# Small humanoid servo robot kit

**Who needs it, and why**
- Schools, clubs and home makers want a two-legged walking robot that learners build, program, take apart and rebuild.
- 2,000 kits a year.

**What it must do**
- 16 driven joints, all run from one controller on board.
- Walk, crouch with the knees bent 120 degrees, and raise both arms sideways to 170 degrees.
- Hold 50 g in each hand with the arm stretched out.
- Swing an empty arm through 90 degrees in half a second.
- Take at least four 3.3 V analogue sensors later. Plugging one into the wrong place must do no harm.
- One switch cuts all drives.

**Size and mass**
- Standing with its arms down, it fits a shelf space 320 mm high, 230 mm wide and 130 mm deep.
- 900 g with its battery.

**What it must fit**
- Our battery: six NiMH cells, 7.2 V, 800 mAh, 48 x 32.5 x 22 mm, 78 g, two-pole VH plug. It comes out for charging without tools, and stays in when the robot falls on its side on a table.
- Our add-on frames: M2 screws on a 20 mm square and on a 12 mm circle.
- Our PC adapter lead: three poles at 2.54 mm.

**Building and use**
- A learner of 14 builds it with cross-head screwdrivers of sizes 0 and 1. No glue and no soldering.
- Dry rooms, 10 to 35 °C.

**Cost**
- It sells for about 600 euros. Parts, making and the share of tooling may cost 200 euros a kit.
- Processes and suppliers are open.

## Design

## What one joint must bear

I plan the loads on 1 kg, about what the robot weighs.

- **Standing on one leg:** with the hips 45 mm apart, the hip roll joint holds torso and arms (0.57 kg at 22.5 mm) and the lifted leg (0.21 kg at 45 mm): 9.81 x (0.57 x 0.0225 + 0.21 x 0.045) = 0.22 N m. With the lifted leg swung out I estimate 0.26.
- **Crouching, thighs level:** 0.37 kg on each knee at 58 mm gives 0.21 N m.
- **Arm stretched out with 50 g:** about 0.13 N m at the shoulder.

I ask for about 0.22 N m held and three times that at peak.

## Decisions

**1. Five joints a leg, three an arm.** Each leg gets hip roll, hip pitch, knee, ankle pitch and ankle roll. Each arm gets shoulder pitch, shoulder roll and elbow. A turning joint in each hip would leave two joints an arm, too few to swing, spread and bend it. So the robot turns by sliding its feet, and head and waist are fixed.

**2. One servo for all joints.** Large servos for the legs and small ones for the arms would save some mass, but need two sets of moulds. If half of the 200 euros goes into 16 servos, each may cost about 6 euros, so I make 32,000 alike. The case is 32.5 x 26 x 26 mm, with M2 holes on a 20 mm square in both faces.

**3. Axes that cross at hip and ankle.** Stacked servos with my shortest fork put 46 mm between the two axes. Twice a leg, that makes a 285 mm robot 377 mm high, over the limit of 320. Instead the pitch servo stands in front and the roll servo 6 mm behind it, with the roll fork's 3 mm drive arm between them.

**4. Forks, not bare horns.** The one-leg moment of 0.22 N m also tilts the hip pitch joint. On the servo's own bearings, 10.4 mm apart, that is 21 N each. A fork with a splined drive arm on one face and an idler arm on a 6 mm boss on the other spreads it over 30 mm: 7 N. The shoulder pitch joint has no room for a fork, so its moving base bears on a ring 24.6 mm across.

**5. One joint base between links.** A 26 mm wide, 6 mm thick base with a threaded nut takes M2.6 screws from four sides. Two keys on each arm grip its seat, so the link does not turn about its single screw. Arms of three lengths then serve all forks. The thigh is 35 + 6 + 17 = 58 mm.

**6. A shin set forward.** It hangs 24.5 mm in front of the knee's axis and folds up behind the thigh, which leaves room for 140 degrees.

**7. Moulded resin gears.** Four stages, 50:8, 39:10, 30:8 and 23:8, give 262.8 to 1.
- Torque: 3.7 mN m x 262.8 x 0.91^4 = 0.67 N m; I rate it at 0.66.
- Speed: 16,400 / 262.8 = 62 rpm, or 374 degrees a second at 7.4 V.
- Cut metal gears would take blows better, but 64 a kit do not fit the cost aim.
- The last mesh carries 660 / 6.48 = 102 N. On a 4.85 mm face the pinion's roots see about 94 MPa with their notch. Glass-filled PBT breaks at 135 MPa and does not soften with damp, as nylon does.

**8. Battery low and across the body.** In the backpack it would lie 38 mm behind the hips, under a screwed lid. In a box below the chest it lies right above the hips and slides out sideways. A barbed hatch closes each end. I estimate that a finger pulls one off with 15 N, and that it holds 28 N from the pack, which is 28 / 0.078 = 360 m/s², or 37 g.

**9. Feet longer outward than inward.** Each sole is 102 mm long and about 60 wide. Its inner edge lies 18.5 mm from the ankle, so with the legs parallel the soles stay 8 mm apart. An arched rim stiffens the 2.5 mm floor.

**10. One lead from servo to servo.** Separate leads would take five across each hip. With a shared bus, one three-core lead is enough. Leads cross most joints near their axes, and run under guides on the fork arms. A blocked leg draws 5 x 1.07 = 5.35 A through plugs rated 1 A, so each bus socket has a resettable fuse that opens in about a second. One blocked joint draws only 1.07 A, which that fuse lets through, and makes 7.2 x 1.07 = 7.7 W of heat, enough to burn fingers and ruin the motor. So when a motor has stood still for two seconds at more than a third of full drive, its servo board must cut it back to that third, a function that the model does not show yet. The third leaves 0.36 A, 0.9 W and the 0.22 N m that I ask a servo to hold; an overloaded joint then gives way. A heating test before release must confirm both limits. Sensor sockets have another pitch, so a 3.3 V sensor cannot be plugged into 7.2 V.

## How the pieces are made

All 41 plastic kinds are injection moulded, with at least 0.5 degrees of draft on long walls and 3 degrees on several edges where the mould's halves shut on each other.

- **Servo cases, arms, frames, horns, joint bases:** PA6-GF30, for stiffness. Splines and bearings are formed on core pins.
- **Gears:** PBT-GF30, filled through a diaphragm on the axis so that no weld line runs through the teeth. The diaphragm is drilled out.
- **Joint nuts, hollow head, neck and hands, cable guides:** PA6.
- **Chest panels, backpack, soles, ring and cap:** ABS. One panel serves front and rear.
- **Battery box and hip plate:** polycarbonate, since the hatches must spring. M2 pilots are 1.75 mm, as tighter screws crack it.
- **Servo and control boards:** FR4, reflowed.
- **Bought:** motors with brass pinions, potentiometers, ground pins, battery, rocker switch, sockets, leads and screws.

## Order of building

At the works:
1. Solder motor, potentiometer and sockets to the servo board, and put it into the middle case.
2. Add pins, gears, upper case and bottom case, then four long screws. Set address and neutral.

By the learner:
1. Put the nuts into the joint bases.
2. Screw the shoulder servos and neck to the rear panel. Add battery box, backpack base and front panel.
3. Fit switch, controller, battery and head.
4. Build each limb fork by fork, laying the lead before its guide goes on.
5. Hang the limbs, plug in, close the backpack and trim the joints.

For charging, only the left hatch comes off. A servo in a limb comes out once its fork and frames are unscrewed.

## Check against the brief

The model does not yet include the changes that would take off 110 g.

- **16 driven joints, one controller:** met, 2 x (5 + 3) = 16.
- **Walking:** to be tested. The 0.26 N m on one leg exceeds the 0.22 that I expect a servo to hold, so it is a load for a step, not for minutes: after two seconds at a standstill the servo board is to cut back.
- **Crouch with knees at 120 degrees:** the brackets allow 140. Holding it is to be tested: up to 0.21 N m against 0.22.
- **Arms to 170 degrees:** the brackets allow 190. To be tested with the leads, which loop outside the shoulder.
- **50 g a hand:** to be tested; 0.13 N m against 0.22.
- **90 degrees in half a second:** to be tested; 90 / 374 = 0.24 s at no-load speed, plus the start.
- **Shelf space:** met, about 285 x 201 x 113 mm against 320 x 230 x 130.
- **900 g:** missed; the pieces weigh 993 g and the leads about 17 g, 1,010 g in all. Before release, 110 g must come off, or you must accept 1,010 g. That is a fifth of the mouldings' 566 g; which of their walls can be thinner and still bear the loads has to be worked out.
- **Battery fit:** met, with 0.25 mm of play on each side and a mate for its VH plug. **Battery out without tools:** met by layout; the pull is to be measured. **Battery kept in a fall:** to be tested.
- **Sensors:** met, five sockets that no bus plug shares.
- **Switch, add-on frames, PC lead:** met. The switch breaks the battery's plus wire; servos have M2 holes on the 20 mm square, joint bases also on the 12 mm circle; the jack has three poles at 2.54 mm.
- **Two screwdrivers, no glue or solder:** met for the learner; all screws are PH0 or PH1.
- **10 to 35 °C, dry:** to be tested; nothing is sealed.
- **Cost:** not costed; quotes must be set against the 200 euros before release. One servo, moulded gears and shared arms and bases serve it; 41 moulds weigh against it.

Weak spots that stay open:
- A hard blow can strip resin teeth; I estimate a least margin of 1.2 at stall at room temperature, and a hot case may leave none. The servo board's peak must be lowered, or the teeth widened, until their hot strength and fatigue suffice.
- The output has about 1.7 degrees of backlash; if the gait wobbles, the bearings' play must shrink.
- The gear pins need moulds more exact than usual; trial mouldings must prove them.
- There are no brakes, so the robot sags when switched off; the manual must say to sit it down first.
- The short idler and guide screws have little thread; if rebuilding strips it, they need more depth.
- The ends of the hip roll range need a trial with the leads fitted.

design.py (build123d, millimetres) builds the pieces and their assembly, and ends with product, the parts list, where each made piece names the folder of its shop programs. Its other words: bodies: what moves as one, the first standing still; joins: how the copies of a body hold; joints: a tree, each at 0 in the pose drawn; stops: copies that meet at the end of a range; couples: gears, screws, belts and cables; cables: drawn only; order: each copy with the way it comes from, and how far; show: about six seconds of the product at work; yearly: how many are made in a year; spec: the ratings, loads, sizes and flows of such a product; drives: what moves each axis; tools: tool points with their payload; balances: it walks, flies, swims or balances. Part 1 of 3:

FILE: design.py
import math
from collections import defaultdict, namedtuple

from build123d import *


DRAFT, SHUT_OFF = 0.5, 3  # degrees: on walls, and on edges along which the mould's halves shut on each other
LEAN = math.tan(math.radians(SHUT_OFF))
PILOT_2, CLEAR_2, SINK_2 = 1.6, 2.2, 3.9  # M2 screws form their own thread in the resin
PILOT_26, CLEAR_26, SINK_26 = 2.1, 2.8, 5.3  # M2.6
PILOT_3, CLEAR_3, SINK_3 = 2.4, 3.2, 5.8  # M3
PILOT_2_PC = 1.75  # M2 in polycarbonate, which cracks round a tighter screw
PILOT_3_GEAR = 2.65  # M3 in the output gear, whose journal a tighter screw would swell

# Servo: z is the output axis, the case runs toward -y
FACE = 13  # half the case's width, and half its thickness
NOSE, TAIL = 8.5, 24
NOSE_R, TAIL_R = 7, 2
HOLE_PITCH = 20
NOSE_HOLES = [(side * HOLE_PITCH / 2, 0) for side in (-1, 1)]
TAIL_HOLES = [(side * HOLE_PITCH / 2, -HOLE_PITCH) for side in (-1, 1)]
CASE_HOLES = NOSE_HOLES + TAIL_HOLES
CASE_WALL, COLUMN_D = 1.2, 4.2
CASE_ROUND, COLUMN_ROUND = 0.6, 0.7  # inside corners at floor and roof, and beside the columns
UPPER_SEAM, LOWER_SEAM, SEAM_BREAK = 2, -5, 0.15
ROOF, DECK_TOP, DECK_UNDER = 11.3, 2.4, 1.1  # gear chamber
ROOF_WELL, DECK_WELL = 12, 1.9  # the last stage runs in a well in the roof, the first in a well in the deck
ROOF_COLLAR, PIN_COLLAR, COLLAR_ROOM = 8.4, 2.8, 0.3  # the collars of journal and main pin stand in the roof's well, and reach into their gears
RIB_L, RIB_T, RIB_UP, RIB_DOWN = 2, 1, 2.1, 1.5  # the middle case's ribs reach across both seams
RIB_X, RIB_Y = 4.6, (-4.4, -15.6)
CASE_SINK = 0.8
DIMPLE = (0, -13)
IDLER_D, IDLER_H = 6, 4.1
SPLINE_D, SPLINE_ROOT, SPLINE_TEETH, SPLINE_H = 6, 5.4, 20, 3.4
JOURNAL_D, STEM_D, SHOULDER_D = 6.4, 3.7, 4.3  # the output gear's two plain bearings and its thrust shoulder
RUN = 0.1  # play of the plain bearings in the frames
JOURNAL_RUN, GEAR_RUN = 0.08, 0.03  # play of the output's moulded journals, and of the gears on their ground pins, whose core pins are tuned to 0.01
GRIP, PIN_GRIP = 0.02, 0.01  # a light press of resin in resin, and of a steel pin
GRILLE_Y, GRILLE_W, GRILLE_Z = (-7, -9, -11, -13), 1, (-11.6, -7)
MOTOR_AT, MOTOR_D, MOTOR_FLATS, MOTOR_L, MOTOR_BOSS = (0, -14), 15.5, 12, 11.5, 4
MOTOR_TABS = [(-3, -18.5), (3, -18.5)]
POT_W, POT_H, POT_SHAFT, POT_FLAT = 8, 4, 2, 0.55
POT_GRIP = (4.8, 8.3)  # where the output gear grips the potentiometer's shaft
POT_LEGS = [(x, -3.2) for x in (-2, 0, 2)]
BOARD_T = 0.8
BOARD_TOP = DECK_UNDER - MOTOR_L
BOARD_UNDER = BOARD_TOP - BOARD_T
LEG_END, SOLDER_POCKET = BOARD_UNDER - 0.6, 0.4  # all legs are cropped after soldering, and end over pockets in the floor
ZH_PITCH, ZH_W, ZH_H, ZH_DEEP, ZH_TALL, ZH_PIN = 1.5, 6, 3.6, 6, 4.5, 0.5  # JST ZH, three poles, side and top entry; plain shells
PLUG_W, PLUG_H, PLUG_L, PLUG_IN, PLUG_FLANGE = 4.6, 2.2, 4.8, 3.5, (6, 3.2)  # JST ZHR-3; its flange stands out of the case, for the finger nails
SOCKET_Y, SOCKET_MOUTH = (-5.4, -11.6), 12.3
SOCKET_Z = BOARD_TOP + ZH_H / 2
SOCKET_PIN_X = SOCKET_MOUTH - ZH_DEEP + 0.7
LEAD_HOLE, CHAIN_HOLE, TAB_HOLE = 0.7, 0.85, 1  # the sockets' holes pass a whole leg's current

# Gear train from the motor on, 262.8 to 1; the teeth grow with the load, and the cases are precision mouldings that hold the centres
# All four moulded gears are greased glass-filled PBT, which breaks at 135 MPa and does not soften with damp
Stage = namedtuple("Stage", "module pinion wheel centres low high shift pinion_tip wheel_tip blend")  # low, high: the wheel's faces; the pinion's shift, both addenda and the height of the wheel's elliptical root in modules
STAGES = [Stage(0.25, 8, 50, 7.3, 2.1, 2.9, 0.35, 1.3, 0.75, 0), Stage(0.35, 10, 39, 8.8, 3.15, 4.15, 0.25, 1.25, 1.3, 0),
          Stage(0.45, 8, 30, 8.8, 4.35, 6.8, 0.45, 1.35, 1.05, 0.65), Stage(0.6, 8, 23, 9.55, 7, 11.85, 0.45, 1.35, 0.9, 0.7)]
PRESSURE, TIP_GAP = math.radians(20), 0.25  # the gap in modules
BACKLASH, END_PLAY = 0.04, 0.05
OUTPUT_CORE = (5.2, 9, 2.5)  # the groove that evens the output wheel's walls: inside, outside, depth
FIRST_GATE, SECOND_GATE, THIRD_GATE = (1.8, 0.5), (1.5, 0.6), (1.8, 1)  # drill and thickness of the diaphragm gates that keep weld lines out of the pinions
SHAFT_PILOT, SHAFT_MOUTH, DIAPHRAGM = 6.6, 3, 1.2  # depth and countersink of the horn screw's hole, and the gate that spans it in the output gear until it is drilled
PIN_A_D, PIN_A_L, PIN_B_D, PIN_B_L = 1.5, 11.5, 1.2, 7.5  # both are pressed through the deck onto the motor's face, and into the upper case
PIN_VENT = 1  # the main pin's end shows through it in the upper face
PIN_A_Y = (MOTOR_AT[1] ** 2 + STAGES[3].centres ** 2 - STAGES[0].centres ** 2) / (2 * MOTOR_AT[1])
PIN_A = (-math.sqrt(STAGES[3].centres ** 2 - PIN_A_Y ** 2), PIN_A_Y)
PIN_B_ANGLE = math.radians(-14)
PIN_B = (PIN_A[0] + STAGES[1].centres * math.cos(PIN_B_ANGLE), PIN_A_Y + STAGES[1].centres * math.sin(PIN_B_ANGLE))
SERVO_RATED, SERVO_PEAK, SERVO_SPEED = 0.22, 0.66, 375
VOLTS, STALL_AMPS = 7.2, 1.07

# Joint base and nut: z = 0 is the deck, the screws of forks and frames enter at half height
BASE_T, BASE_DECK, BASE_BORE = 6, 1.4, 7.2
SEAT_W, SEAT_WALL, TAB_W, TAB_FROM = 7.6, 1.1, 5.3, 5.1
NUT_R, NUT_WEB, NUT_PLAY = 8.3, 0.8, 0.05
NUT_FOOT = 0.6  # the tabs end this far inside the deck, which leaves room for the gate's vestige
CORNERS = [(i * HOLE_PITCH / 2, j * HOLE_PITCH / 2) for i in (-1, 1) for j in (-1, 1)]
HORN_PCD = 12  # the series' horn face: M2 on a 12 mm circle
HORN_OFF = HORN_PCD / 2 * math.cos(math.radians(45))
LUG_HOLES = [(-HORN_OFF, HORN_OFF), (HORN_OFF, HORN_OFF)]
WEB_HOLES = [(-HORN_OFF, -HORN_OFF), (HORN_OFF, -HORN_OFF)]
KEY_W, KEY_DEEP, KEY_L = 2.4, 2, BASE_T - 0.4  # keys that straddle a base's seat and carry the joint's torque
KEY_GAP = SEAT_W - 4 * GRIP  # tight on the drafted seat, so that no link rocks about its root screw
KEY_X = (KEY_GAP + KEY_W) / 2

# Fork arms and frames: z = 0 lies on the servo's face
ARM_20, ARM_26, ARM_38 = (size - BASE_T / 2 for size in (20, 26, 38))  # hub to root screw
ARM_IN, ARM_OUT, ARM_W, ARM_ROOT_W, HUB_R, HUB_BOSS, HUB_GAP = 2.5, 5.5, 12, 13.4, 7.3, 9.6, 0.3
ROOT_SEAT, HUB_SEAT, IDLER_RECESS = 3.7, 4.2, 7.6
GUIDE_PITCH, GUIDE_H, GUIDE_UNDER = 8, 3, 1.6  # a guide holds only a lead: its screws end flush with the 3 mm arm
GUIDE_AT = (7.5, 23.5)  # from the root screw
GUIDE_FEET = [(i * GUIDE_PITCH / 2, j * GUIDE_PITCH / 2) for i, j in ((-1, -1), (1, 1), (-1, 1), (1, -1))]
FRAME_T, FRAME_SEAT = 2.2, 1
END_BASE, SIDE_BASE = 29, 19  # from the servo's axis to the middle of its joint base
CROSS_T, CROSS_GAP, CROSS_END = 2, 6, 24.5
CROSS_REAR = FACE + CROSS_GAP
CROSS_FLANGE, CROSS_ROUND = 8, 1.3
CROSS_TABS = (-14, -6)
CROSS_SLOT = (-9.3, -10, 7.4, 2.4)  # window over the servo's grille: across, along, length, width
HORN_R, HORN_T, HORN_SEAT = 7.9, 3.5, 1.3
SUPPORT_SEAT = 1.4
SHIN_FORWARD, SHIN_DOWN = 24.5, 16.2
BRACKET_WALL, BRACKET_REAR, BRACKET_HEEL = 1.1, -14, -17.2
BRACKET_TOP, BRACKET_BOTTOM = FACE + 0.2 + BRACKET_WALL, SHIN_DOWN + BASE_T / 2 + 0.2 + BRACKET_WALL
BRACKET_FRONT = [(-BRACKET_TOP, -TAIL - 0.9), (3, -31.2), (BRACKET_BOTTOM, -32.8)]  # down and fore-aft from the knee's axis
DUMMY_ROD, DUMMY_CORE, DUMMY_WALL, DUMMY_SCOOP = 5, 10.4, 1.3, 3
DUMMY_BOSS_D, DUMMY_BOSS_H = 12, HUB_GAP - 0.1
COLLAR_SEAT, COLLAR_SLOT, COLLAR_PLAY, COLLAR_H = 3.6, 4, 0.05, 1  # one collar locates the shells in a round seat, the other clocks them in a slot

# Sole: x = 0 under the ankle, +x outward
SOLE_T, SOLE_RIM = 2.5, 2
SOLE_ROUND = 0.9  # at the foot of the rim
SOLE_INNER, SOLE_TOE, SOLE_HEEL = -18.5, -54, 48
SOLE_OUTER = [(29, SOLE_TOE), (41, -5), (31.5, SOLE_HEEL)]
SOLE_ARCH = [(SOLE_TOE - 1, 3.9), (-42, 4.6), (-20, 8.8), (6, 11), (30, 9.4), (SOLE_HEEL + 1, 6.4)]  # the rim's height from toe to heel
GRIP_HOLES = [(-11, 41), (22, 41)]

# Torso: heights from the panel's top row of holes
ROW = 10
PANEL_IN, PANEL_T, PANEL_SKIN, PANEL_SINK = 22.5, 2.5, 1.4, 1
PANEL_HALF, PANEL_TOP, PANEL_BOTTOM, PANEL_CHAMFER, NOTCH_R = 45.3, 3.6, -52, 8.3, 13
UNIT_X = 31.5  # joint bases of the shoulder servos
UNIT_Y = (TAIL - NOSE) / 2
UNIT_SCREWS = [side * (PANEL_IN - BASE_T / 2) - UNIT_Y for side in (-1, 1)]
PANEL_COLUMNS = {HOLE_PITCH / 2: 3, UNIT_X - HOLE_PITCH / 2: 4, UNIT_X + HOLE_PITCH / 2: 5}  # x: rows
PEG_AT, PEG_HOLE, PEG_PLAY = (UNIT_X - HOLE_PITCH / 2, -41.8), 1.8, 0.3  # the box plate's hub locates the panel, and its two pegs only clock it
BOX_HALF, BOX_H, BOX_PLATE, BOX_SIDE, BOX_END = 34.5, 30, 2, 1.8, 33
BOX_SCREW_X, BOX_PEG_X, BOX_LUG_Z, BOX_PEG = 17.5, 29, 11, 2.6
BOX_SCREWS, BOX_PEGS = ([(i * x, j * BOX_LUG_Z) for i in (-1, 1) for j in (-1, 1)] for x in (BOX_SCREW_X, BOX_PEG_X))
BOX_IN = PANEL_IN - BOX_PLATE
HUB_SCREWS, HUB_BORE = [(-8.5, 0), (8.5, 0)], 11  # behind the cap; the switch harness passes the bore
CATCH_X, CATCH_W, CATCH_L = 24, 10, 4
BARB, BARB_ANGLE = 0.8, 60  # the hatch's barbs are ramped: they keep the battery in when the robot falls over, and let go at a pull of about 15 N on the tab
HATCH_BULGE, HATCH_WALL, HATCH_BAND, HATCH_TAB = 2.6, 1.5, 0.6, (16, 2.5)
HATCH_SHELL, HATCH_ROOT = 2.2, 2  # thickness of the arch and of the tongues' roots, which spring together
HATCH_EDGE, HATCH_HOOK = BOX_IN - 0.1, CATCH_X - BOX_END
HATCH_CREST = HATCH_HOOK - BARB / math.tan(math.radians(BARB_ANGLE))
HATCH_GUIDE_X, HATCH_GUIDE_L = 14.5, 4  # four wedges lead the hatch in between floor and roof
CLIP_AT, CLIP_T, CLIP_WINDOW, CLIP_BARB = (3.5, -3.5), 1.2, 3.4, 0.45  # the hatch's clip for the harness socket
BATTERY, BATTERY_PLAY = (48, 32.5, 22), 0.25
RAMP = math.tan(math.radians(30))  # the bay's rails and ribs rise from both mouths
HIP_PLATE_HALF, HIP_PLATE_H, HIP_PLATE_FLOOR = 36.5, 9.5, 2
HIP_PLATE_ROUND = 0.8  # inside corner
HIP_X = 22.5
HIP_BOSSES = [(i * HIP_X, j * 11) for i in (-1, 1) for j in (-1, 1)]
RING_R, RING_TOP_R, RING_H, RING_FLOOR, CAP_R, CAP_SPIGOT, CAP_H, CAP_DOME = 18.3, 16.8, 5, 1.6, 15.5, 14.4, 3, 1.3
TONGUE_R, TONGUE_W, TONGUE_T, TONGUE_BARB = 9.6, 5, 1, 0.5  # the cap's two springs
PACK_HALF, PACK_WAIST, PACK_TOP, PACK_SHOULDER, PACK_BOTTOM = 43.5, 34, 3, -43, -71
PACK_H, PACK_WALL, PACK_CROWN, PACK_ARCH = 17, 1.8, 35, 79
PACK_ROUND = PACK_WALL / 2  # inside corners
PACK_SCREWS = [(side * (UNIT_X + HOLE_PITCH / 2), -row * ROW) for side in (-1, 1) for row in (3, 4)]
PACK_CATCHES, PACK_WELL, PACK_CATCH_Z = [(side * 25.5, -61.3) for side in (-1, 1)], 7.8, PACK_H + 1.1
PACK_HINGE, PACK_LUG = (-3.5, 13), 8.4  # along the pack, and above its floor's underside; the lug takes all of the hinge screw
PACK_SWING, PACK_SILL = 60, 9.95  # the cover opens until it meets the lowered top wall
PACK_OPENINGS = 9  # height of the PC jack and the leg leads' hole above the floor's underside
PACK_GAP = (-20, 20, 2.6)  # side gaps for the arm leads, open to the seam: middle, length, height
PACK_HOLE, PACK_LEADS = (-10, 13, 4.4), (-13, -7)  # the oval hole in the end wall passes the leg leads' plugs: middle, length, height
SWITCH_AT, SWITCH_CUT = (10.5, 8.7), (19.2, 13)
CONTROL_L, CONTROL_W, CONTROL_T, CONTROL_AT, CONTROL_Z = 35, 30, 1.2, (0, -22), 6.3
CONTROL_HOLES = [(i * (CONTROL_L / 2 - 2.7), j * (CONTROL_W / 2 - 2.7)) for i in (-1, 1) for j in (-1, 1)]
BUS_SOCKETS = [(x, y) for y in (9.6, 0.4) for x in (-2.8, 2.6, 8)]
ANALOGUE_SOCKETS = [(-2.8, -9.6), (2.6, -9.6), (8, -9.6), (14, -4.2), (14, 4.2)]
PICO_PITCH, PICO_SHELL, PICO_HOLE = 1.25, (5.5, 3.2, 4.2), 0.5  # the analogue sockets are of the PicoBlade pattern, so that no sensor's plug fits a 7.2 V bus socket
PC_SOCKET, POWER_HEADER = (-8.2, -9.6), (-9.5, 3.5)
VH_PITCH, VH_HOLE, VH_FACE, VH_LOCK, VH_TIP, VH_BACK = 3.96, 1.7, 7.2, 13.4, 14.9, 17.7

CORE_D, CORE_PITCH, POWER_D = 1, 1.05, 1.8  # flat three-core bus leads of AWG 26, and the battery's wires of AWG 20
JACK, JACK_AT = (14, 7.6, 2.6), -33  # the PC port in the backpack's right wall
HARNESS = (6.4, 7.8, 8)  # the switch harness's socket for the battery's plug
LIMB_SOCKETS = {"left arm": 0, "left leg": 1, "right leg": 4, "right arm": 5}

HIP_SPLAY, HIP_PITCH, KNEE_BEND = 11, 3, 21
ARM_POSE = {"right": (18, 1, -33), "left": (17, 3, -36)}  # shoulder back, shoulder out, elbow


# ---------------------------------------------------------------- features that many pieces share

def wall(sketch, z0, z1, draft=DRAFT, mode=Mode.ADD):
    """Extrudes a sketch from z0 to z1, narrowing by the mould's draft."""
    neutral = Plane((0, 0, z0), z_dir=(0, 0, z1 - z0))
    solids = [Solid.extrude(face.moved(Location((0, 0, z0))), (0, 0, z1 - z0)) for face in sketch.faces()]
    if draft:
        solids = [s.draft([f for f in s.faces() if abs(f.normal_at().Z) < 0.5], neutral, draft) for s in solids]
    add(solids, mode=mode)


def hollow(sketch, mouth, floor, radius, draft=DRAFT):
    """A drafted room whose walls meet its floor in a radius."""
    with BuildPart() as room:
        wall(sketch, mouth, floor, draft)
        fillet(rim(room, floor), radius)
    add(room.part, mode=Mode.SUBTRACT)


def discs(points, d):
    with BuildSketch() as sketch:
        with Locations(*points):
            Circle(d / 2)
    return sketch.sketch


def annulus(at, inside, outside):
    with BuildSketch() as sketch:
        with Locations(at):
            Circle(outside / 2)
            Circle(inside / 2, mode=Mode.SUBTRACT)
    return sketch.sketch


def pads(points, length, width, radius=0):
    with BuildSketch() as sketch:
        with Locations(*points):
            RectangleRounded(length, width, radius) if radius else Rectangle(length, width)
    return sketch.sketch


def bore(points, d, z0, z1):
    wall(discs(points, d), z0, z1, 0, Mode.SUBTRACT)


def cored(points, d, z0, z1):
    """A deep hole on a tapered core pin that enters at z0; d holds at half depth."""
    wall(discs(points, d + abs(z1 - z0) * math.tan(math.radians(DRAFT))), z0, z1, mode=Mode.SUBTRACT)


def boss(points, d, z0, z1):
    wall(discs(points, d), z0, z1, DRAFT if abs(z1 - z0) > 3 else 0)


def lead_in(points, d, z, way, size=0.3):
    """A chamfer at the mouth of a bore that runs from z along way (1 up, -1 down)."""
    add([Solid.make_cone(d / 2 + size, d / 2 - 0.1, size + 0.1, Plane((x, y, z), z_dir=(0, 0, way))) for x, y in points], mode=Mode.SUBTRACT)


def drilled(d, z, way, depth):
    """A hole on the axis that runs from z along way (1 up, -1 down), and ends in the drill's point."""
    floor = z + way * depth
    bore([(0, 0)], d, z, floor)
    add(Solid.make_cone(d / 2, 0, d / 2 / math.tan(math.radians(59)), Plane((0, 0, floor), z_dir=(0, 0, way))), mode=Mode.SUBTRACT)


def rod(start, way, d, length):
    return Solid.make_cylinder(d / 2, length, Plane(start, z_dir=way))


def block(x, y, z):
    """A box between the given (from, to) on each axis."""
    return Solid.make_box(*(abs(b - a) for a, b in (x, y, z)), Plane((min(x), min(y), min(z))))


def rim(builder, z):
    """The outer edges of the faces that lie level at z."""
    level = [f for f in builder.faces().filter_by(Plane.XY) if abs(f.center().Z - z) < 1e-4]
    return [edge for face in level for edge in face.outer_wire().edges()]


def polar(radius, degrees):
    return radius * math.cos(math.radians(degrees)), radius * math.sin(math.radians(degrees))


def lugs(sketch, z0, z1, size=0.3):
    """Short keys or ribs without draft, with a lead-in all round their free end at z1."""
    solids = [Solid.extrude(face.moved(Location((0, 0, z0))), (0, 0, z1 - z0)) for face in sketch.faces()]
    add([s.chamfer(size, None, s.faces().sort_by(Axis.Z)[-1 if z1 > z0 else 0].edges()) for s in solids])


def spline():
    """The output shaft's serration; arms and horns push onto it without play."""
    half_pitch = 180 / SPLINE_TEETH
    with BuildSketch() as sketch:
        Polygon(*[polar((SPLINE_ROOT if k % 2 else SPLINE_D) / 2, k * half_pitch) for k in range(2 * SPLINE_TEETH)], align=None)
    return sketch.sketch


def spline_shaft():
    """The serrated shaft end on a servo's or dummy's face."""
    end = FACE + SPLINE_H
    wall(spline(), FACE, end, 0)
    add(rod((0, 0, end - 0.3), (0, 0, 1), SPLINE_D + 1, 1).cut(Solid.make_cone(SPLINE_D / 2 + 0.1, SPLINE_D / 2 - 0.9, 1, Plane((0, 0, end - 0.3)))), mode=Mode.SUBTRACT)


def spline_bore(mouth, floor):
    wall(spline(), mouth, floor, 0, Mode.SUBTRACT)
    add(Solid.make_cone(SPLINE_D / 2 + 0.15, SPLINE_ROOT / 2 - 0.05, 0.5, Plane((0, 0, mouth), z_dir=(0, 0, floor - mouth))), mode=Mode.SUBTRACT)


def elliptical_root(base, root, foot, middle, half_gap):
    """An ellipse that touches the root circle at the angle middle, and runs tangent into both flanks at the radius foot."""
    chord, half_width = polar(foot, half_gap)
    apex = chord - half_width / math.tan(math.acos(base / foot) + math.radians(half_gap))
    return Edge.make_bezier(polar(foot, middle - half_gap), polar(apex, middle), polar(foot, middle + half_gap), weights=[1, (chord - root) / (root - apex), 1])


def involute(module, teeth, shift, addendum, dedendum, blend=0):
    """A spur gear's outline with a tooth on +x; its roots are round, or elliptical and blend modules high."""
    pitch = module * teeth / 2
    base, tip, root = pitch * math.cos(PRESSURE), pitch + module * addendum, pitch - module * dedendum
    unwound = lambda r: math.tan(math.acos(min(base / r, 1))) - math.acos(min(base / r, 1))
    thick = module * (math.pi / 2 + 2 * shift * math.tan(PRESSURE)) - BACKLASH / 2
    half = lambda r: math.degrees(thick / (2 * pitch) + unwound(pitch) - unwound(r))
    foot = max(root + (blend or 0.42) * module, base)
    flank, edges = (foot, (foot + tip) / 2, tip), []
    for k in range(teeth):
        at, step = k * 360 / teeth, 360 / teeth
        up, down = [polar(r, at - half(r)) for r in flank], [polar(r, at + half(r)) for r in flank[::-1]]
        if blend:
            gap = elliptical_root(base, root, foot, at + step / 2, step / 2 - half(foot))
        else:
            gap = Edge.make_three_point_arc(down[2], polar(root, at + step / 2), polar(foot, at + step - half(foot)))
        edges += [Edge.make_three_point_arc(*up), Edge.make_line(up[2], down[0]), Edge.make_three_point_arc(*down), gap]
    return Face(Wire(edges))


def root_depth(stage, mating_tip):
    """The dedendum that clears the other gear's addendum."""
    return mating_tip + TIP_GAP - (stage.centres / stage.module - (stage.pinion + stage.wheel) / 2)


def pinion_outline(stage):
    return involute(stage.module, stage.pinion, stage.shift, stage.pinion_tip, root_depth(stage, stage.wheel_tip))


def wheel_outline(stage):
    """The wheel takes the shift that the centre distance leaves."""
    teeth = stage.pinion + stage.wheel
    working = math.acos(stage.module * teeth / 2 * math.cos(PRESSURE) / stage.centres)
    shifts = teeth * (math.tan(working) - working - math.tan(PRESSURE) + PRESSURE) / (2 * math.tan(PRESSURE))
    return involute(stage.module, stage.wheel, shifts - stage.shift, stage.wheel_tip, root_depth(stage, stage.pinion_tip), stage.blend)


def wheel_room(stage):
    return stage.module * (stage.wheel + 2 * stage.wheel_tip) + 0.4


def pinion_room(stage):
    return stage.module * (stage.pinion + 2 * stage.pinion_tip) + 0.4


def flatted(play=0.0):
    """The potentiometer's D-shaft."""
    with BuildSketch() as sketch:
        Circle((POT_SHAFT + play) / 2)
        with Locations((POT_FLAT + play / 2 + 1, 0)):
            Rectangle(2, 3, mode=Mode.SUBTRACT)
    return sketch.sketch


# ---------------------------------------------------------------- servo

def case_outline(inset=0.0, column=0.0):
    """The case from above; with column, less the four screw columns that stand in its walls."""
    with BuildSketch() as sketch:
        with Locations((0, (NOSE - TAIL) / 2)):
            Rectangle(2 * (FACE - inset), NOSE + TAIL - 2 * inset)
        fillet(sketch.vertices().group_by(Axis.Y)[-1], NOSE_R - inset)
        fillet(sketch.vertices().group_by(Axis.Y)[0], max(TAIL_R - inset, 0.4))
        if column:
            walls = sketch.wire()
            with Locations(*[(x + math.copysign(3, x), y) for x, y in NOSE_HOLES]):
                SlotCenterToCenter(6, column, mode=Mode.SUBTRACT)
            with Locations(*[(x + math.copysign(3, x), y - 3) for x, y in TAIL_HOLES]):
                RectangleRounded(6 + column, 6 + column, column / 2, mode=Mode.SUBTRACT)
            feet = [v for v in sketch.vertices() if walls.distance_to(v) < 1e-4 and min(math.dist((v.X, v.Y), hole) for hole in CASE_HOLES) < column]
            fillet(feet, COLUMN_ROUND + CASE_WALL - inset)
    return sketch.sketch


def case_ribs(grow=0.0):
    """Two ribs on each inner wall. They lead the shells together, and grip them while the case screws are out for a frame."""
    inset = CASE_WALL - GRIP + RIB_T / 2
    with BuildSketch() as sketch:
        add(pads([(side * (FACE - inset), y) for side in (-1, 1) for y in RIB_Y], RIB_T + grow, RIB_L + grow))
        add(pads([(side * RIB_X, y) for side in (-1, 1) for y in (NOSE - inset, inset - TAIL)], RIB_L + grow, RIB_T + grow))
    return sketch.sketch


def socket_notch(play):
    """Both sockets stand in one notch of the bottom case's wall; a tongue of the middle case closes it above them."""
    return pads([(FACE - CASE_WALL / 2, sum(SOCKET_Y) / 2)], CASE_WALL + 4 * play, SOCKET_Y[0] - SOCKET_Y[1] + ZH_W + 2 * play)


def make_upper_case():
    post_end = STAGES[2].high + 2 * END_PLAY
    with BuildPart() as case:
        wall(case_outline(), UPPER_SEAM, FACE)
        chamfer(rim(case, FACE), 0.4)
        chamfer(rim(case, UPPER_SEAM), SEAM_BREAK)
        hollow(case_outline(CASE_WALL, COLUMN_D), UPPER_SEAM, ROOF, CASE_ROUND)
        wall(discs([(0, 0)], wheel_room(STAGES[3])), UPPER_SEAM, ROOF_WELL, mode=Mode.SUBTRACT)
        wall(discs([PIN_A], pinion_room(STAGES[3])), ROOF, ROOF_WELL, mode=Mode.SUBTRACT)
        boss([(0, 0)], ROOF_COLLAR, ROOF_WELL, ROOF)
        boss([PIN_A], PIN_COLLAR, ROOF_WELL, ROOF)
        wall(discs([PIN_A], wheel_room(STAGES[2])), UPPER_SEAM, STAGES[2].high + 0.4, mode=Mode.SUBTRACT)
        boss([PIN_B], 3.2, ROOF, post_end)  # holds the second gear down
        bore([PIN_A], PIN_A_D - PIN_GRIP, ROOF, DECK_UNDER + PIN_A_L + END_PLAY)
        bore([PIN_A], PIN_VENT, ROOF, FACE)
        lead_in([PIN_A], PIN_A_D - PIN_GRIP, ROOF, 1, 0.2)
        bore([PIN_B], PIN_B_D - PIN_GRIP, post_end, DECK_UNDER + PIN_B_L + 0.3)
        lead_in([PIN_B], PIN_B_D - PIN_GRIP, post_end, 1)
        bore([(0, 0)], JOURNAL_D + JOURNAL_RUN, ROOF, FACE)
        lead_in([(0, 0)], JOURNAL_D + JOURNAL_RUN, ROOF, 1)
        cored(CASE_HOLES, PILOT_2, UPPER_SEAM, FACE)
        lead_in(CASE_HOLES, PILOT_2, FACE, -1)
        bore([DIMPLE], PILOT_2, FACE - 0.6, FACE)
    return case.part


def make_middle_case():
    with BuildPart() as case:
        wall(case_outline(), LOWER_SEAM, UPPER_SEAM)
        chamfer(rim(case, UPPER_SEAM) + rim(case, LOWER_SEAM), SEAM_BREAK)
        wall(case_outline(CASE_WALL + 0.06, COLUMN_D + 0.12), UPPER_SEAM, DECK_TOP, 0)  # the gear deck
        hollow(case_outline(CASE_WALL, COLUMN_D), LOWER_SEAM, DECK_UNDER, CASE_ROUND)
        wall(case_ribs(0.2), DECK_UNDER, LOWER_SEAM)
        lugs(case_ribs(), UPPER_SEAM, UPPER_SEAM + RIB_UP)
        lugs(case_ribs(), LOWER_SEAM, LOWER_SEAM - RIB_DOWN)
        wall(socket_notch(-SEAM_BREAK / 2), LOWER_SEAM, BOARD_TOP + ZH_H + 0.1, 0)
        lugs(pads([(side * (MOTOR_FLATS / 2 + 0.55), MOTOR_AT[1] + 0.5) for side in (-1, 1)], 1, 6), DECK_UNDER, DECK_UNDER - 3)
        lugs(pads([(side * (POT_W / 2 + 0.5), 0) for side in (-1, 1)], 1, 6), DECK_UNDER, DECK_UNDER - 3)
        bore([PIN_A], wheel_room(STAGES[0]), DECK_WELL, DECK_TOP)
        for axle, d, stage in zip((PIN_A, PIN_B), (PIN_A_D, PIN_B_D), STAGES):
            boss([axle], 2.9, DECK_WELL, stage.low - END_PLAY / 2)
            bore([axle], d - PIN_GRIP, DECK_UNDER, stage.low)
            lead_in([axle], d - PIN_GRIP, stage.low - END_PLAY / 2, -1, 0.15)
        bore([MOTOR_AT], MOTOR_BOSS, DECK_UNDER, DECK_TOP)
        lead_in([MOTOR_AT], MOTOR_BOSS, DECK_UNDER, 1)
        bore([(0, 0)], STEM_D + JOURNAL_RUN, DECK_UNDER, DECK_TOP)
        bore(CASE_HOLES, CLEAR_2 - 0.1, LOWER_SEAM, UPPER_SEAM)
    return case.part


def socket_window():
    with BuildPart() as window:
        wall(socket_notch(0.15), LOWER_SEAM, BOARD_TOP - 0.15)
    return window.part


def grille_slots():
    return [block((-FACE - 1, CASE_WALL + 0.3 - FACE), (y - GRILLE_W / 2, y + GRILLE_W / 2), GRILLE_Z) for y in GRILLE_Y]


def idler_boss(z, way):
    """The free pivot that stands on a face at z, with the hole for its 2.6 x 4 screw; the screw only keeps the arm on, and the boss bears the load."""
    end = z + way * IDLER_H
    add(Solid.make_cylinder(IDLER_D / 2, IDLER_H - 0.3, Plane((0, 0, z), z_dir=(0, 0, way))))
    add(Solid.make_cone(IDLER_D / 2, IDLER_D / 2 - 0.3, 0.3, Plane((0, 0, end - way * 0.3), z_dir=(0, 0, way))))
    cored([(0, 0)], PILOT_26, end, end - way * 4.6)


def make_bottom_case():
    floor = CASE_WALL - FACE
    with BuildPart() as case:
        wall(case_outline(), LOWER_SEAM, -FACE)
        chamfer(rim(case, -FACE), 0.4)
        chamfer(rim(case, LOWER_SEAM), SEAM_BREAK)
        hollow(case_outline(CASE_WALL, COLUMN_D), LOWER_SEAM, floor, CASE_ROUND)
        boss(CASE_HOLES, 5.6, floor, BOARD_UNDER)  # the board lies on these
        idler_boss(-FACE, -1)
        bore(CASE_HOLES, CLEAR_2 - 0.1, -FACE, LOWER_SEAM)
        bore(CASE_HOLES, 3.6, -FACE, CASE_SINK - FACE)
        wall(pads([(SOCKET_PIN_X, sum(SOCKET_Y) / 2)], 2, 11.2, 0.8), floor, floor - SOLDER_POCKET, 0, Mode.SUBTRACT)
        wall(pads([POT_LEGS[1]], 6, 2, 0.8), floor, floor - SOLDER_POCKET, 0, Mode.SUBTRACT)
        bore(MOTOR_TABS, 2.4, floor, floor - SOLDER_POCKET)
        bore([DIMPLE], PILOT_2, -FACE, 0.4 - FACE)
        add([socket_window(), *grille_slots()], mode=Mode.SUBTRACT)
    return case.part


def compound_gear(k, top, pin, diaphragm):
    """The wheel of one stage with the pinion of the next; a diaphragm gate spans the bore on the wheel's side."""
    stage = STAGES[k]
    with BuildPart() as gear:
        wall(wheel_outline(stage), stage.low, stage.high, 0)
        wall(pinion_outline(STAGES[k + 1]), stage.high, top, 0)
        bore([(0, 0)], pin + GEAR_RUN, stage.low + diaphragm, top)
    return gear.part


def degated(blank, stage, gate):
    """Drilling the gate out opens the moulded bore, and leads the pin into it."""
    drill, diaphragm = gate
    with BuildPart() as gear:
        add(blank)
        drilled(drill, stage.low, 1, diaphragm)
    return gear.part


def first_gear_blank():
    return compound_gear(0, STAGES[2].low - END_PLAY, PIN_A_D, FIRST_GATE[1])


def make_first_gear():
    return degated(first_gear_blank(), STAGES[0], FIRST_GATE)


def second_gear_blank():
    return compound_gear(1, STAGES[2].high + END_PLAY, PIN_B_D, SECOND_GATE[1])


def make_second_gear():
    return degated(second_gear_blank(), STAGES[1], SECOND_GATE)


def third_gear_blank():
    with BuildPart() as gear:
        add(compound_gear(2, STAGES[3].high, PIN_A_D, THIRD_GATE[1]))
        bore([(0, 0)], PIN_COLLAR + COLLAR_ROOM, ROOF - END_PLAY, STAGES[3].high)  # its floor is the thrust face
    return gear.part


def make_third_gear():
    return degated(third_gear_blank(), STAGES[2], THIRD_GATE)


def output_gear_blank():
    """As moulded: the potentiometer's hole runs on through the shaft, up to the diaphragm gate in its end."""
    stage, shoulder, foot, end = STAGES[3], DECK_TOP + END_PLAY / 2, DECK_UNDER + 0.1, FACE + SPLINE_H
    inside, outside, depth = OUTPUT_CORE
    with BuildPart() as gear:
        wall(wheel_outline(stage), stage.low, stage.high, 0)
        bore([(0, 0)], ROOF_COLLAR + 2 * COLLAR_ROOM, ROOF - END_PLAY, stage.high)  # its floor is the thrust face
        wall(discs([(0, 0)], JOURNAL_D), ROOF - END_PLAY, FACE, 0)
        spline_shaft()
        wall(pads([(SPLINE_D / 2, 0)], SPLINE_D - PILOT_3, 0.5), end, end - 0.2, 0, Mode.SUBTRACT)  # origin mark: it points along +x in the middle of the 270 degrees
        wall(annulus((0, 0), inside, outside), stage.low, stage.low + depth, mode=Mode.SUBTRACT)
        wall(discs([(0, 0)], SHOULDER_D), stage.low, shoulder)
        lugs(discs([(0, 0)], STEM_D), shoulder, foot, 0.2)
        cored([(0, 0)], POT_SHAFT + 0.1, foot, POT_GRIP[0])
        lead_in([(0, 0)], POT_SHAFT + 0.1, foot, 1, 0.2)
        wall(flatted(-GRIP), POT_GRIP[0], POT_GRIP[1] + 0.3, 0, Mode.SUBTRACT)
        wall(flatted(-GRIP), POT_GRIP[1] + 0.3, end - DIAPHRAGM, mode=Mode.SUBTRACT)
        lead_in([(0, 0)], 2 * POT_FLAT, POT_GRIP[0], 1, POT_SHAFT / 2 - POT_FLAT - GRIP)
    return gear.part


def make_output_gear():
    """Drilling the horn screw's hole takes the gate away, so that no vestige stands under a horn or arm."""
    end = FACE + SPLINE_H
    with BuildPart() as gear:
        add(output_gear_blank())
        drilled(PILOT_3_GEAR, end, -1, SHAFT_PILOT)
        lead_in([(0, 0)], PILOT_3_GEAR, end, -1, (SHAFT_MOUTH - PILOT_3_GEAR) / 2)
    return gear.part


def ground_pin(d, length):
    with BuildPart() as pin:
        wall(discs([(0, 0)], d), 0, length, 0)
        chamfer(pin.edges().filter_by(GeomType.CIRCLE), 0.12)
    return pin.part


def make_main_pin():
    return ground_pin(PIN_A_D, PIN_A_L)


def make_gear_pin():
    return ground_pin(PIN_B_D, PIN_B_L)


def make_motor_can():
    with BuildPart() as can:
        with BuildSketch(Plane.XY.offset(BOARD_TOP)):
            Circle(MOTOR_D / 2)
            Rectangle(MOTOR_FLATS, MOTOR_D + 1, mode=Mode.INTERSECT)
        extrude(amount=MOTOR_L)
        chamfer(rim(can, DECK_UNDER), 0.3)
        boss([(0, 0)], MOTOR_BOSS, DECK_UNDER, DECK_WELL)
        bore([(0, 0)], 1.06, BOARD_TOP + 1, DECK_TOP)
        boss([(x - MOTOR_AT[0], y - MOTOR_AT[1]) for x, y in MOTOR_TABS], TAB_HOLE - 0.1, BOARD_TOP, LEG_END)
    return can.part


def make_motor_rotor():
    with BuildPart() as rotor:
        wall(discs([(0, 0)], 1), BOARD_TOP + 1.05, STAGES[0].low, 0)
        wall(pinion_outline(STAGES[0]), DECK_WELL + END_PLAY, STAGES[0].high + END_PLAY, 0)
    return rotor.part


def make_potentiometer():
    with BuildPart() as pot:
        wall(pads([(0, 0)], POT_W, POT_W, 0.6), DECK_UNDER, DECK_UNDER - POT_H, 0)
        bore([(0, 0)], POT_SHAFT + 0.06, DECK_UNDER, DECK_UNDER - POT_H + 1)
        wall(discs(POT_LEGS, LEAD_HOLE - 0.1), DECK_UNDER - POT_H, LEG_END, 0)
    return pot.part


def make_potentiometer_shaft():
    with BuildPart() as shaft:
        wall(discs([(0, 0)], POT_SHAFT), DECK_UNDER - POT_H + 1.05, DECK_UNDER + 0.1, 0)
        lugs(flatted(), DECK_UNDER + 0.1, POT_GRIP[1], 0.2)
    return shaft.part


def socket_pins(at, pitch=ZH_PITCH):
    return [(at[0], at[1] + k * pitch) for k in (-1, 0, 1)]


def servo_board_outline():
    return case_outline(CASE_WALL + 0.2, COLUMN_D + 0.4)


def make_servo_board():
    with BuildPart() as board:
        wall(servo_board_outline(), 0, BOARD_T, 0)
        bore(POT_LEGS, LEAD_HOLE, 0, BOARD_T)
        bore([pin for y in SOCKET_Y for pin in socket_pins((SOCKET_PIN_X, y))], CHAIN_HOLE, 0, BOARD_T)
        bore(MOTOR_TABS, TAB_HOLE, 0, BOARD_T)
    return board.part


def plug_section():
    """The plug from its end, with its key."""
    with BuildSketch() as sketch:
        Rectangle(PLUG_W, PLUG_H)
        with Locations((0, PLUG_H / 2)):
            Rectangle(1, 0.7)
    return sketch.sketch


def socket_shell(deep):
    """A three-pole socket; its mouth is z = 0, the plug comes from +z."""
    wall(pads([(0, 0)], ZH_W, ZH_H), 0, -deep, 0)
    wall(plug_section(), 0, -PLUG_IN, 0, Mode.SUBTRACT)
    wall(discs([(k * ZH_PITCH, 0) for k in (-1, 0, 1)], ZH_PIN), -PLUG_IN, -1, 0)


def make_side_socket():
    with BuildPart() as socket:
        socket_shell(ZH_DEEP)
        add([rod((k * ZH_PITCH, -ZH_H / 2, SOCKET_PIN_X - SOCKET_MOUTH), (0, -1, 0), LEAD_HOLE - 0.1, BOARD_TOP - LEG_END) for k in (-1, 0, 1)])
    return socket.part


def make_top_socket():
    with BuildPart() as socket:
        socket_shell(ZH_TALL)
        boss([(k * ZH_PITCH, 0) for k in (-1, 0, 1)], LEAD_HOLE - 0.1, -ZH_TALL, -ZH_TALL - CONTROL_T - 0.8)
    return socket.part


def make_analogue_socket():
    """Three poles, top entry; it stands on z = 0. A plain shell"""
    length, width, height = PICO_SHELL
    pins = socket_pins((0, 0), PICO_PITCH)
    with BuildPart() as socket:
        wall(pads([(0, 0)], width, length), 0, height, 0)
        wall(pads([(0, 0)], width - 1.1, length - 1.2), height, 1, 0, Mode.SUBTRACT)
        wall(discs(pins, PICO_HOLE - 0.1), height - 1, -CONTROL_T - 0.8, 0)
    return socket.part


def make_lead_plug():
    with BuildPart() as plug:
        wall(plug_section(), -PLUG_IN, 0, 0)
        wall(pads([(0, 0)], *PLUG_FLANGE), 0, PLUG_L - PLUG_IN, 0)
        bore([(k * ZH_PITCH, 0) for k in (-1, 0, 1)], ZH_PIN, -PLUG_IN, -0.8)
    return plug.part


# ---------------------------------------------------------------- joint base, fork arms, frames

def quarter_turns(distance):
    return [Location((*polar(distance, angle), 0), angle) for angle in (0, 90, 180, 270)]


def seat_slots():
    """The screw slots in the base's four seats. They open toward the deck, so that screw and deck hold the nut between them."""
    inner = FACE - SEAT_WALL - 0.4
    slot = rod((inner, 0, BASE_T / 2), (1, 0, 0), CLEAR_26, 2).fuse(block((inner, inner + 2), (-CLEAR_26 / 2, CLEAR_26 / 2), (0, BASE_T / 2)))
    return [slot.rotate(Axis.Z, angle) for angle in (0, 90, 180, 270)]


def make_joint_base():
    window = FACE - SEAT_WALL - TAB_FROM
    with BuildSketch() as outline:
        Circle(NUT_R + 1.4)
        Rectangle(2 * FACE, SEAT_W)
        Rectangle(SEAT_W, 2 * FACE)
        for angle in (45, -45):
            Rectangle(HOLE_PITCH * math.sqrt(2), 3, rotation=angle)
        add(discs(CORNERS, 2 * FACE - HOLE_PITCH - 0.02))
    with BuildSketch() as pocket:
        Circle(NUT_R + NUT_PLAY)
        for angle in (0, 90):
            Rectangle(2 * (FACE - SEAT_WALL + NUT_PLAY), TAB_W + 2 * NUT_PLAY + 0.1, rotation=angle)
    with BuildSketch() as windows:
        with Locations(*quarter_turns(TAB_FROM + window / 2 - 0.05)):
            Rectangle(window + 0.1, TAB_W + 2 * NUT_PLAY)
    with BuildPart() as base:
        wall(outline.sketch, 0, BASE_T)
        wall(pocket.sketch, BASE_T, BASE_DECK, mode=Mode.SUBTRACT)
        lead_in([(0, 0)], 2 * (NUT_R + NUT_PLAY), BASE_T, -1)
        wall(windows.sketch, BASE_DECK, 0, 0, Mode.SUBTRACT)
        bore([(0, 0)], BASE_BORE, 0, BASE_DECK)
        lead_in([(0, 0)], BASE_BORE, 0, 1)
        bore(LUG_HOLES + WEB_HOLES, CLEAR_2, 0, BASE_DECK)
        bore(CORNERS, PILOT_2, 0, BASE_T)
        add(seat_slots(), mode=Mode.SUBTRACT)
    return base.part


def nut_holes():
    return [rod((*polar(TAB_FROM - 0.2, angle), BASE_T / 2), (*polar(1, angle), 0), PILOT_26, FACE - TAB_FROM) for angle in (0, 90, 180, 270)]


def make_joint_nut():
    tab = FACE - SEAT_WALL - TAB_FROM
    with BuildSketch() as tabs:
        with Locations(*quarter_turns(TAB_FROM + tab / 2)):
            Rectangle(tab, TAB_W)
    with BuildSketch() as quarters:
        Circle(NUT_R - 0.03)
        Circle(BASE_BORE / 2 + 0.2, mode=Mode.SUBTRACT)
        for angle in (0, 90):
            Rectangle(2 * FACE, 4, rotation=angle, mode=Mode.SUBTRACT)
    blocks, webs = (Sketch([face for face in quarters.faces() if side * face.center().Y > 0]) for side in (1, -1))
    with BuildPart() as nut:
        for end in (NUT_FOOT, BASE_T - 0.2):
            wall(tabs.sketch, BASE_DECK, end)
        wall(webs, BASE_DECK, BASE_DECK + NUT_WEB, 0)
        wall(blocks, BASE_DECK, BASE_T - 0.2)
        bore(LUG_HOLES, PILOT_2, 0, BASE_T)
        bore(WEB_HOLES, CLEAR_2, 0, BASE_T)
        add(nut_holes(), mode=Mode.SUBTRACT)
    return nut.part


def guide_places(length):
    return [length - at for at in GUIDE_AT if length - at > HUB_R + 2]

def fork_arm(length, holes=None):
    """The blade that all fork arms share: hub at the origin, root screw at y = length. Its holes are the cable guides', unless others are given."""
    end = length + BASE_T / 2 - 0.1
    with BuildSketch() as outline:
        Polygon((-ARM_W / 2, 0), (ARM_W / 2, 0), (ARM_W / 2, length - 7), (ARM_ROOT_W / 2, length - 2), (ARM_ROOT_W / 2, end),
                (-ARM_ROOT_W / 2, end), (-ARM_ROOT_W / 2, length - 2), (-ARM_W / 2, length - 7), align=None)
        Circle(HUB_R)
        fillet([v for v in outline.vertices() if 0.5 < v.Y < HUB_R], 5)
        fillet(outline.vertices().group_by(Axis.Y)[-1], 1.2)
    with BuildSketch() as recess:
        with Locations((0, length + 2)):
            SlotCenterToCenter(4, SINK_26, rotation=90)
    bays = [y for y in (length - GUIDE_AT[0] - k * GUIDE_PITCH for k in range(3)) if y > HUB_R + 2]
    with BuildPart() as arm:
        wall(outline.sketch, ARM_IN, ARM_OUT, 1)
        fillet(rim(arm, ARM_OUT), 0.7)
        wall(pads([(0, length - 0.1)], 2 * KEY_X + KEY_W, KEY_L), ARM_IN, 0, 0)  # bears on the base's seat, and braces the keys
        lugs(pads([(side * KEY_X, length - 0.1) for side in (-1, 1)], KEY_W, KEY_L), 0, -KEY_DEEP)
        wall(pads([(side * (KEY_GAP / 2 - 0.65), length - 0.1) for side in (-1, 1)], 1.2, 3.4), 0, ARM_IN, mode=Mode.SUBTRACT)
        wall(pads([(side * 3.2, y) for y in bays for side in (-1, 1)], 2.8, 4.4, 0.8), ARM_IN, ARM_IN + 1.5, 0, Mode.SUBTRACT)
        bore([(0, length)], CLEAR_26, 0, ARM_OUT)
        wall(recess.sketch, ROOT_SEAT, ARM_OUT, 0, Mode.SUBTRACT)
        bore(holes or [(x, at + y) for at in guide_places(length) for x, y in GUIDE_FEET + [(0, 0)]], PILOT_2, ARM_IN, ARM_OUT)
    return arm.part


def drive_arm(length):
    with BuildPart() as arm:
        add(fork_arm(length))
        boss([(0, 0)], HUB_BOSS, ARM_IN, HUB_GAP)
        spline_bore(HUB_GAP, SPLINE_H)
        bore([(0, 0)], CLEAR_3, SPLINE_H, HUB_SEAT)
        bore([(0, 0)], SINK_3, HUB_SEAT, ARM_OUT)
    return arm.part


def idler_bore(mouth):
    bore([(0, 0)], IDLER_D + 2 * RUN, mouth, ARM_OUT)
    lead_in([(0, 0)], IDLER_D + 2 * RUN, mouth, 1)
    bore([(0, 0)], IDLER_RECESS, IDLER_H - 0.2, ARM_OUT)


def idler_arm(length):
    with BuildPart() as arm:
        add(fork_arm(length))
        boss([(0, 0)], HUB_BOSS, ARM_IN, HUB_GAP)
        idler_bore(HUB_GAP)
    return arm.part


def make_drive_arm_20():
    return drive_arm(ARM_20)


def make_drive_arm_26():
    return drive_arm(ARM_26)


def make_drive_arm_38():
    return drive_arm(ARM_38)


def make_idler_arm_20():
    return idler_arm(ARM_20)


def make_idler_arm_26():
    return idler_arm(ARM_26)


def make_idler_arm_38():
    return idler_arm(ARM_38)


def make_cross_drive_arm():
    """Stands between the two servos of a hip or ankle: its spline looks outward."""
    shaft_end = CROSS_GAP - SPLINE_H
    with BuildPart() as arm:
        add(fork_arm(ARM_26, [(x, ARM_26 - GUIDE_AT[0] + y) for x, y in GUIDE_FEET + [(0, 0)] if y >= 0]))
        boss([(0, 0)], HUB_BOSS, ARM_IN, shaft_end - (HUB_SEAT - SPLINE_H))
        bore([(side * 9, 8.4) for side in (-1, 1)], 10, ARM_IN, ARM_OUT)  # a waist that swings clear of the pitch servo's leads
        spline_bore(ARM_OUT, shaft_end)
        bore([(0, 0)], CLEAR_3, 0, shaft_end)
    return arm.part


def make_cross_idler_arm():
    with BuildPart() as arm:
        add(fork_arm(ARM_26, [(0, ARM_26 - 5.5)]))
        idler_bore(ARM_IN)
    return arm.part


def sunk_holes(points, top):
    bore(points, CLEAR_2, 0, top)
    bore(points, SINK_2, FRAME_SEAT, top)


def make_end_frame():
    """Ties a servo's tail to a joint base."""
    top, bottom = 4 - HOLE_PITCH, -END_BASE - BASE_T / 2 + 0.1
    with BuildPart() as frame:
        wall(pads([(0, (top + bottom) / 2)], 2 * FACE, top - bottom, 1.5), 0, FRAME_T, 1)
        chamfer(rim(frame, FRAME_T), 0.3)
        lugs(pads([(side * KEY_X, -END_BASE) for side in (-1, 1)], KEY_W, KEY_L), 0, -KEY_DEEP)
        wall(pads([(0, -TAIL - 1)], 2 * FACE + 2, 1), FRAME_T - 0.5, FRAME_T, 0, Mode.SUBTRACT)
        sunk_holes(TAIL_HOLES, FRAME_T)
        bore([(0, -HOLE_PITCH)], PILOT_2, 0, FRAME_T)
        bore([(0, -END_BASE)], CLEAR_26, 0, FRAME_T)
    return frame.part


def make_side_frame_a():
    """Ties a servo's flank to a joint base."""
    x, edge = HOLE_PITCH / 2, SIDE_BASE + BASE_T / 2 - 0.1
    with BuildSketch() as outline:
        Polygon((x - 3, -23.5), (x + 2.5, -HOLE_PITCH - FACE), (edge, -HOLE_PITCH - FACE), (edge, FACE - HOLE_PITCH - 1), (x + 6.5, -3.5), (x + 1.2, 3.6), (x - 3, 3.6),
                align=None)
        fillet(outline.vertices(), 1.5)
    with BuildPart() as frame:
        wall(outline.sketch, 0, FRAME_T, 1)
        chamfer(rim(frame, FRAME_T), 0.3)
        lugs(pads([(SIDE_BASE, side * KEY_X - HOLE_PITCH) for side in (-1, 1)], KEY_L, KEY_W), 0, -KEY_DEEP)
        wall(pads([(FACE + 1.4, -HOLE_PITCH - 2)], 1, 28), FRAME_T - 0.5, FRAME_T, 0, Mode.SUBTRACT)
        sunk_holes([(x, 0), (x, -HOLE_PITCH)], FRAME_T)
        bore([(x, -HOLE_PITCH / 2)], PILOT_2, 0, FRAME_T)
        bore([(SIDE_BASE, -HOLE_PITCH)], CLEAR_26, 0, FRAME_T)
    return frame.part


def make_side_frame_b():
    with BuildPart() as frame:
        add(mirror(make_side_frame_a(), Plane.YZ, mode=Mode.PRIVATE))
    return frame.part


def cross_cheek(rear):
    """The plate on a pitch servo's face; rear (1 or -1) is the way along x to the roll servo."""
    front, ear = -FACE - CROSS_T - 0.1, CROSS_FLANGE - CROSS_END
    corners = [(front, -CROSS_END), (CROSS_REAR, -CROSS_END), (CROSS_REAR, ear), (FACE, ear), (FACE, 3.2), (front, 3.2)]
    with BuildSketch() as outline:
        Polygon(*[(rear * x, y) for x, y in corners[::rear]], align=None)
        fillet([v for v in outline.vertices() if v.Y > 0 and rear * v.X > 0], 2.5)
        fillet([v for v in outline.vertices() if v.Y < -TAIL and rear * v.X < 0], CROSS_ROUND)
        Circle(HUB_BOSS / 2 + 0.8, mode=Mode.SUBTRACT)
    return outline.sketch


def flange_holes():
    return [rod((CROSS_REAR - CROSS_T - 0.2, -HOLE_PITCH, side * HOLE_PITCH / 2 - FACE), (1, 0, 0), CLEAR_2, CROSS_T + 1) for side in (-1, 1)]


def make_cross_frame():
    """On the pitch servo's output face; its flange carries the roll servo."""
    flange = pads([(CROSS_REAR - CROSS_T / 2 + 0.5, CROSS_FLANGE / 2 - CROSS_END)], CROSS_T + 1, CROSS_FLANGE)
    with BuildPart() as frame:
        wall(flange, 0, -2 * FACE + 0.1)
        add(block((CROSS_REAR, CROSS_REAR + 2), (0, -2 * CROSS_END), (0, -3 * FACE)), mode=Mode.SUBTRACT)
        wall(pads([(CROSS_REAR - 0.8, CROSS_FLANGE / 2 - CROSS_END)], 1.6, 4), -2 * FACE + 0.1, -2 * FACE - CROSS_T, 0)  # keys into the cover
        wall(cross_cheek(1), 0, CROSS_T, 0)
        wall(pads([(-FACE - 0.8, y) for y in CROSS_TABS], 1, 4.2), 0, 1.1, 0, Mode.SUBTRACT)
        sunk_holes(CASE_HOLES, CROSS_T)
        add(flange_holes(), mode=Mode.SUBTRACT)
    return frame.part


def cover_openings():
    across, along, length, width = CROSS_SLOT
    front = Plane((FACE - 0.1, 0, -FACE), x_dir=(0, 1, 0), z_dir=(1, 0, 0))
    slot = Solid.extrude(front * pads([(along, -across)], length, width, 0.9).face(), (CROSS_T + 1, 0, 0))
    return [slot, rod((FACE - 0.1, -HOLE_PITCH / 2, -FACE), (1, 0, 0), CLEAR_2, CROSS_T + 1), rod((FACE - 0.1, 0, -FACE), (1, 0, 0), PILOT_26, IDLER_H + 1)]


def make_cross_cover():
    """On the pitch servo's idler face; its front carries the roll fork's free pivot."""
    front = FACE + CROSS_T + 0.1
    with BuildPart() as cover:
        wall(pads([(FACE + 0.1 + CROSS_T / 2 + 0.5, (3.2 - CROSS_END) / 2)], CROSS_T + 1, CROSS_END + 3.2), 0, -2 * FACE + 0.1)
        add(block((front, front + 2), (FACE, -2 * CROSS_END), (0, -3 * FACE)), mode=Mode.SUBTRACT)
        with BuildSketch(Plane.XY.offset(-2 * FACE)):  # rounds the lower front edge
            with Locations((front - CROSS_ROUND, CROSS_ROUND - CROSS_END)):
                Rectangle(3, 3, align=(Align.MIN, Align.MAX))
                Circle(CROSS_ROUND, mode=Mode.SUBTRACT)
        extrude(amount=2 * FACE, mode=Mode.SUBTRACT)
        wall(pads([(FACE + 0.8, y) for y in CROSS_TABS], 0.9, 4), -2 * FACE + 0.1, -2 * FACE - 1, 0)  # key into the frame
        wall(cross_cheek(-1), 0, CROSS_T, 0)
        add(rod((front - 1, 0, -FACE), (1, 0, 0), IDLER_D - 0.02, IDLER_H - CROSS_T + 0.9))
        wall(pads([(-CROSS_REAR, CROSS_FLANGE / 2 - CROSS_END)], 3.4, 4.2), 0, CROSS_T, 0, Mode.SUBTRACT)
        sunk_holes(CASE_HOLES, CROSS_T)
        add(cover_openings(), mode=Mode.SUBTRACT)
    return cover.part


def bracket_outline(inset=0.0, rear=None):
    """The kneecap from the side, in the knee servo's frame: +x is down, -y forward. With rear, it runs straight back to there."""
    top, middle, bottom = [(x + way * inset, y + inset * (1 + (way > 0) * 0.1)) for (x, y), way in zip(BRACKET_FRONT, (1, 0, -1))]
    back = [(bottom[0], rear), (top[0], rear)] if rear else [(bottom[0], BRACKET_HEEL), (FACE + 0.1, BRACKET_HEEL), (FACE + 0.1, BRACKET_REAR), (top[0], BRACKET_REAR)]
    with BuildSketch() as sketch:
        with BuildLine():
            ThreePointArc(top, middle, bottom)
            Polyline(bottom, *back, top)
        make_face()
        fillet([v for v in sketch.vertices() if v.Y < -HOLE_PITCH], 2.2 - inset)
    return sketch.sketch


def bracket_hollows():
    """The hollow round the servo's tail, and the two beside the root screw's rib."""
    with BuildSketch() as cap:
        add(bracket_outline(BRACKET_WALL, -10))
        with Locations((FACE + 0.2, 0)):
            Rectangle(20, 80, align=(Align.MIN, Align.CENTER), mode=Mode.SUBTRACT)
    with BuildSketch() as foot:
        add(bracket_outline(BRACKET_WALL, BRACKET_HEEL - BRACKET_WALL - FACE * LEAN))
        with Locations((FACE + 0.2 + BRACKET_WALL, 0)):
            Rectangle(40, 80, align=(Align.MAX, Align.CENTER), mode=Mode.SUBTRACT)
        add(pads([(SHIN_DOWN, -SHIN_FORWARD)], 12, 5.3), mode=Mode.SUBTRACT)
    with BuildPart() as hollows:
        wall(cap.sketch, -FACE, 0)
        wall(foot.sketch, -FACE, -KEY_DEEP)
    return hollows.part


def bracket_rear(reach=2 * TAIL):
    """All that lies behind the top wall's end and the heel. Both lean toward the seam, where the mould's parting steps down along them"""
    with BuildPart() as rear:
        for end, side in ((BRACKET_REAR, -1), (BRACKET_HEEL, 1)):
            edge = end - FACE * math.tan(math.radians(DRAFT))
            with BuildSketch(Plane.YZ):
                Polygon((edge, 0), (edge - FACE * LEAN, -FACE), (reach, -FACE), (reach, 0), align=None)
            extrude(amount=side * reach)
    return rear.part


def bracket_key_slots():
    """The fork arm's keys grip the seat between these."""
    middle = KEY_X + GRIP + 0.03
    with BuildPart() as slots:
        wall(pads([(SHIN_DOWN - 0.1, side * middle - SHIN_FORWARD) for side in (-1, 1)], BASE_T + 0.4, KEY_W + 0.06), 0, -KEY_DEEP - 0.2, 0)
    return slots.part


def make_shin_bracket_a():
    """Half of the kneecap; its foot is the seat of the shin's fork arm."""
    with BuildPart() as bracket:
        wall(bracket_outline(), -FACE, CROSS_T)
        fillet(rim(bracket, CROSS_T), 0.8)
        chamfer(rim(bracket, -FACE), 0.1)
        add([bracket_hollows(), bracket_rear()], mode=Mode.SUBTRACT)
        wall(pads([(SHIN_DOWN - 0.5, -SHIN_FORWARD)], BASE_T + 1.2, 2 * KEY_X + KEY_W + 0.2), 0, CROSS_T, 0, Mode.SUBTRACT)
        add(bracket_key_slots(), mode=Mode.SUBTRACT)
        cored([(SHIN_DOWN, -SHIN_FORWARD)], PILOT_26, 0, 1.2 - FACE)
        wall(pads([(HOLE_PITCH / 2 + 1.5, -HOLE_PITCH)], 3, 2.2), FRAME_SEAT, CROSS_T, 0, Mode.SUBTRACT)  # opens the screw's seat toward the arm's
        sunk_holes(TAIL_HOLES, CROSS_T)
    return bracket.part


def make_shin_bracket_b():
    with BuildPart() as bracket:
        add(mirror(make_shin_bracket_a(), Plane.YZ, mode=Mode.PRIVATE))
    return bracket.part


def unit_plate():
    """Spans the torso from panel to panel on a servo's face."""
    with BuildPart() as plate:
        wall(pads([(0, -UNIT_Y)], 2 * FACE, 2 * PANEL_IN - 0.2, 1.5), 0, FRAME_T, 1)
        chamfer(rim(plate, FRAME_T), 0.3)
        lugs(pads([(side * KEY_X, y) for side in (-1, 1) for y in UNIT_SCREWS], KEY_W, KEY_L), 0, -KEY_DEEP)
    return plate.part
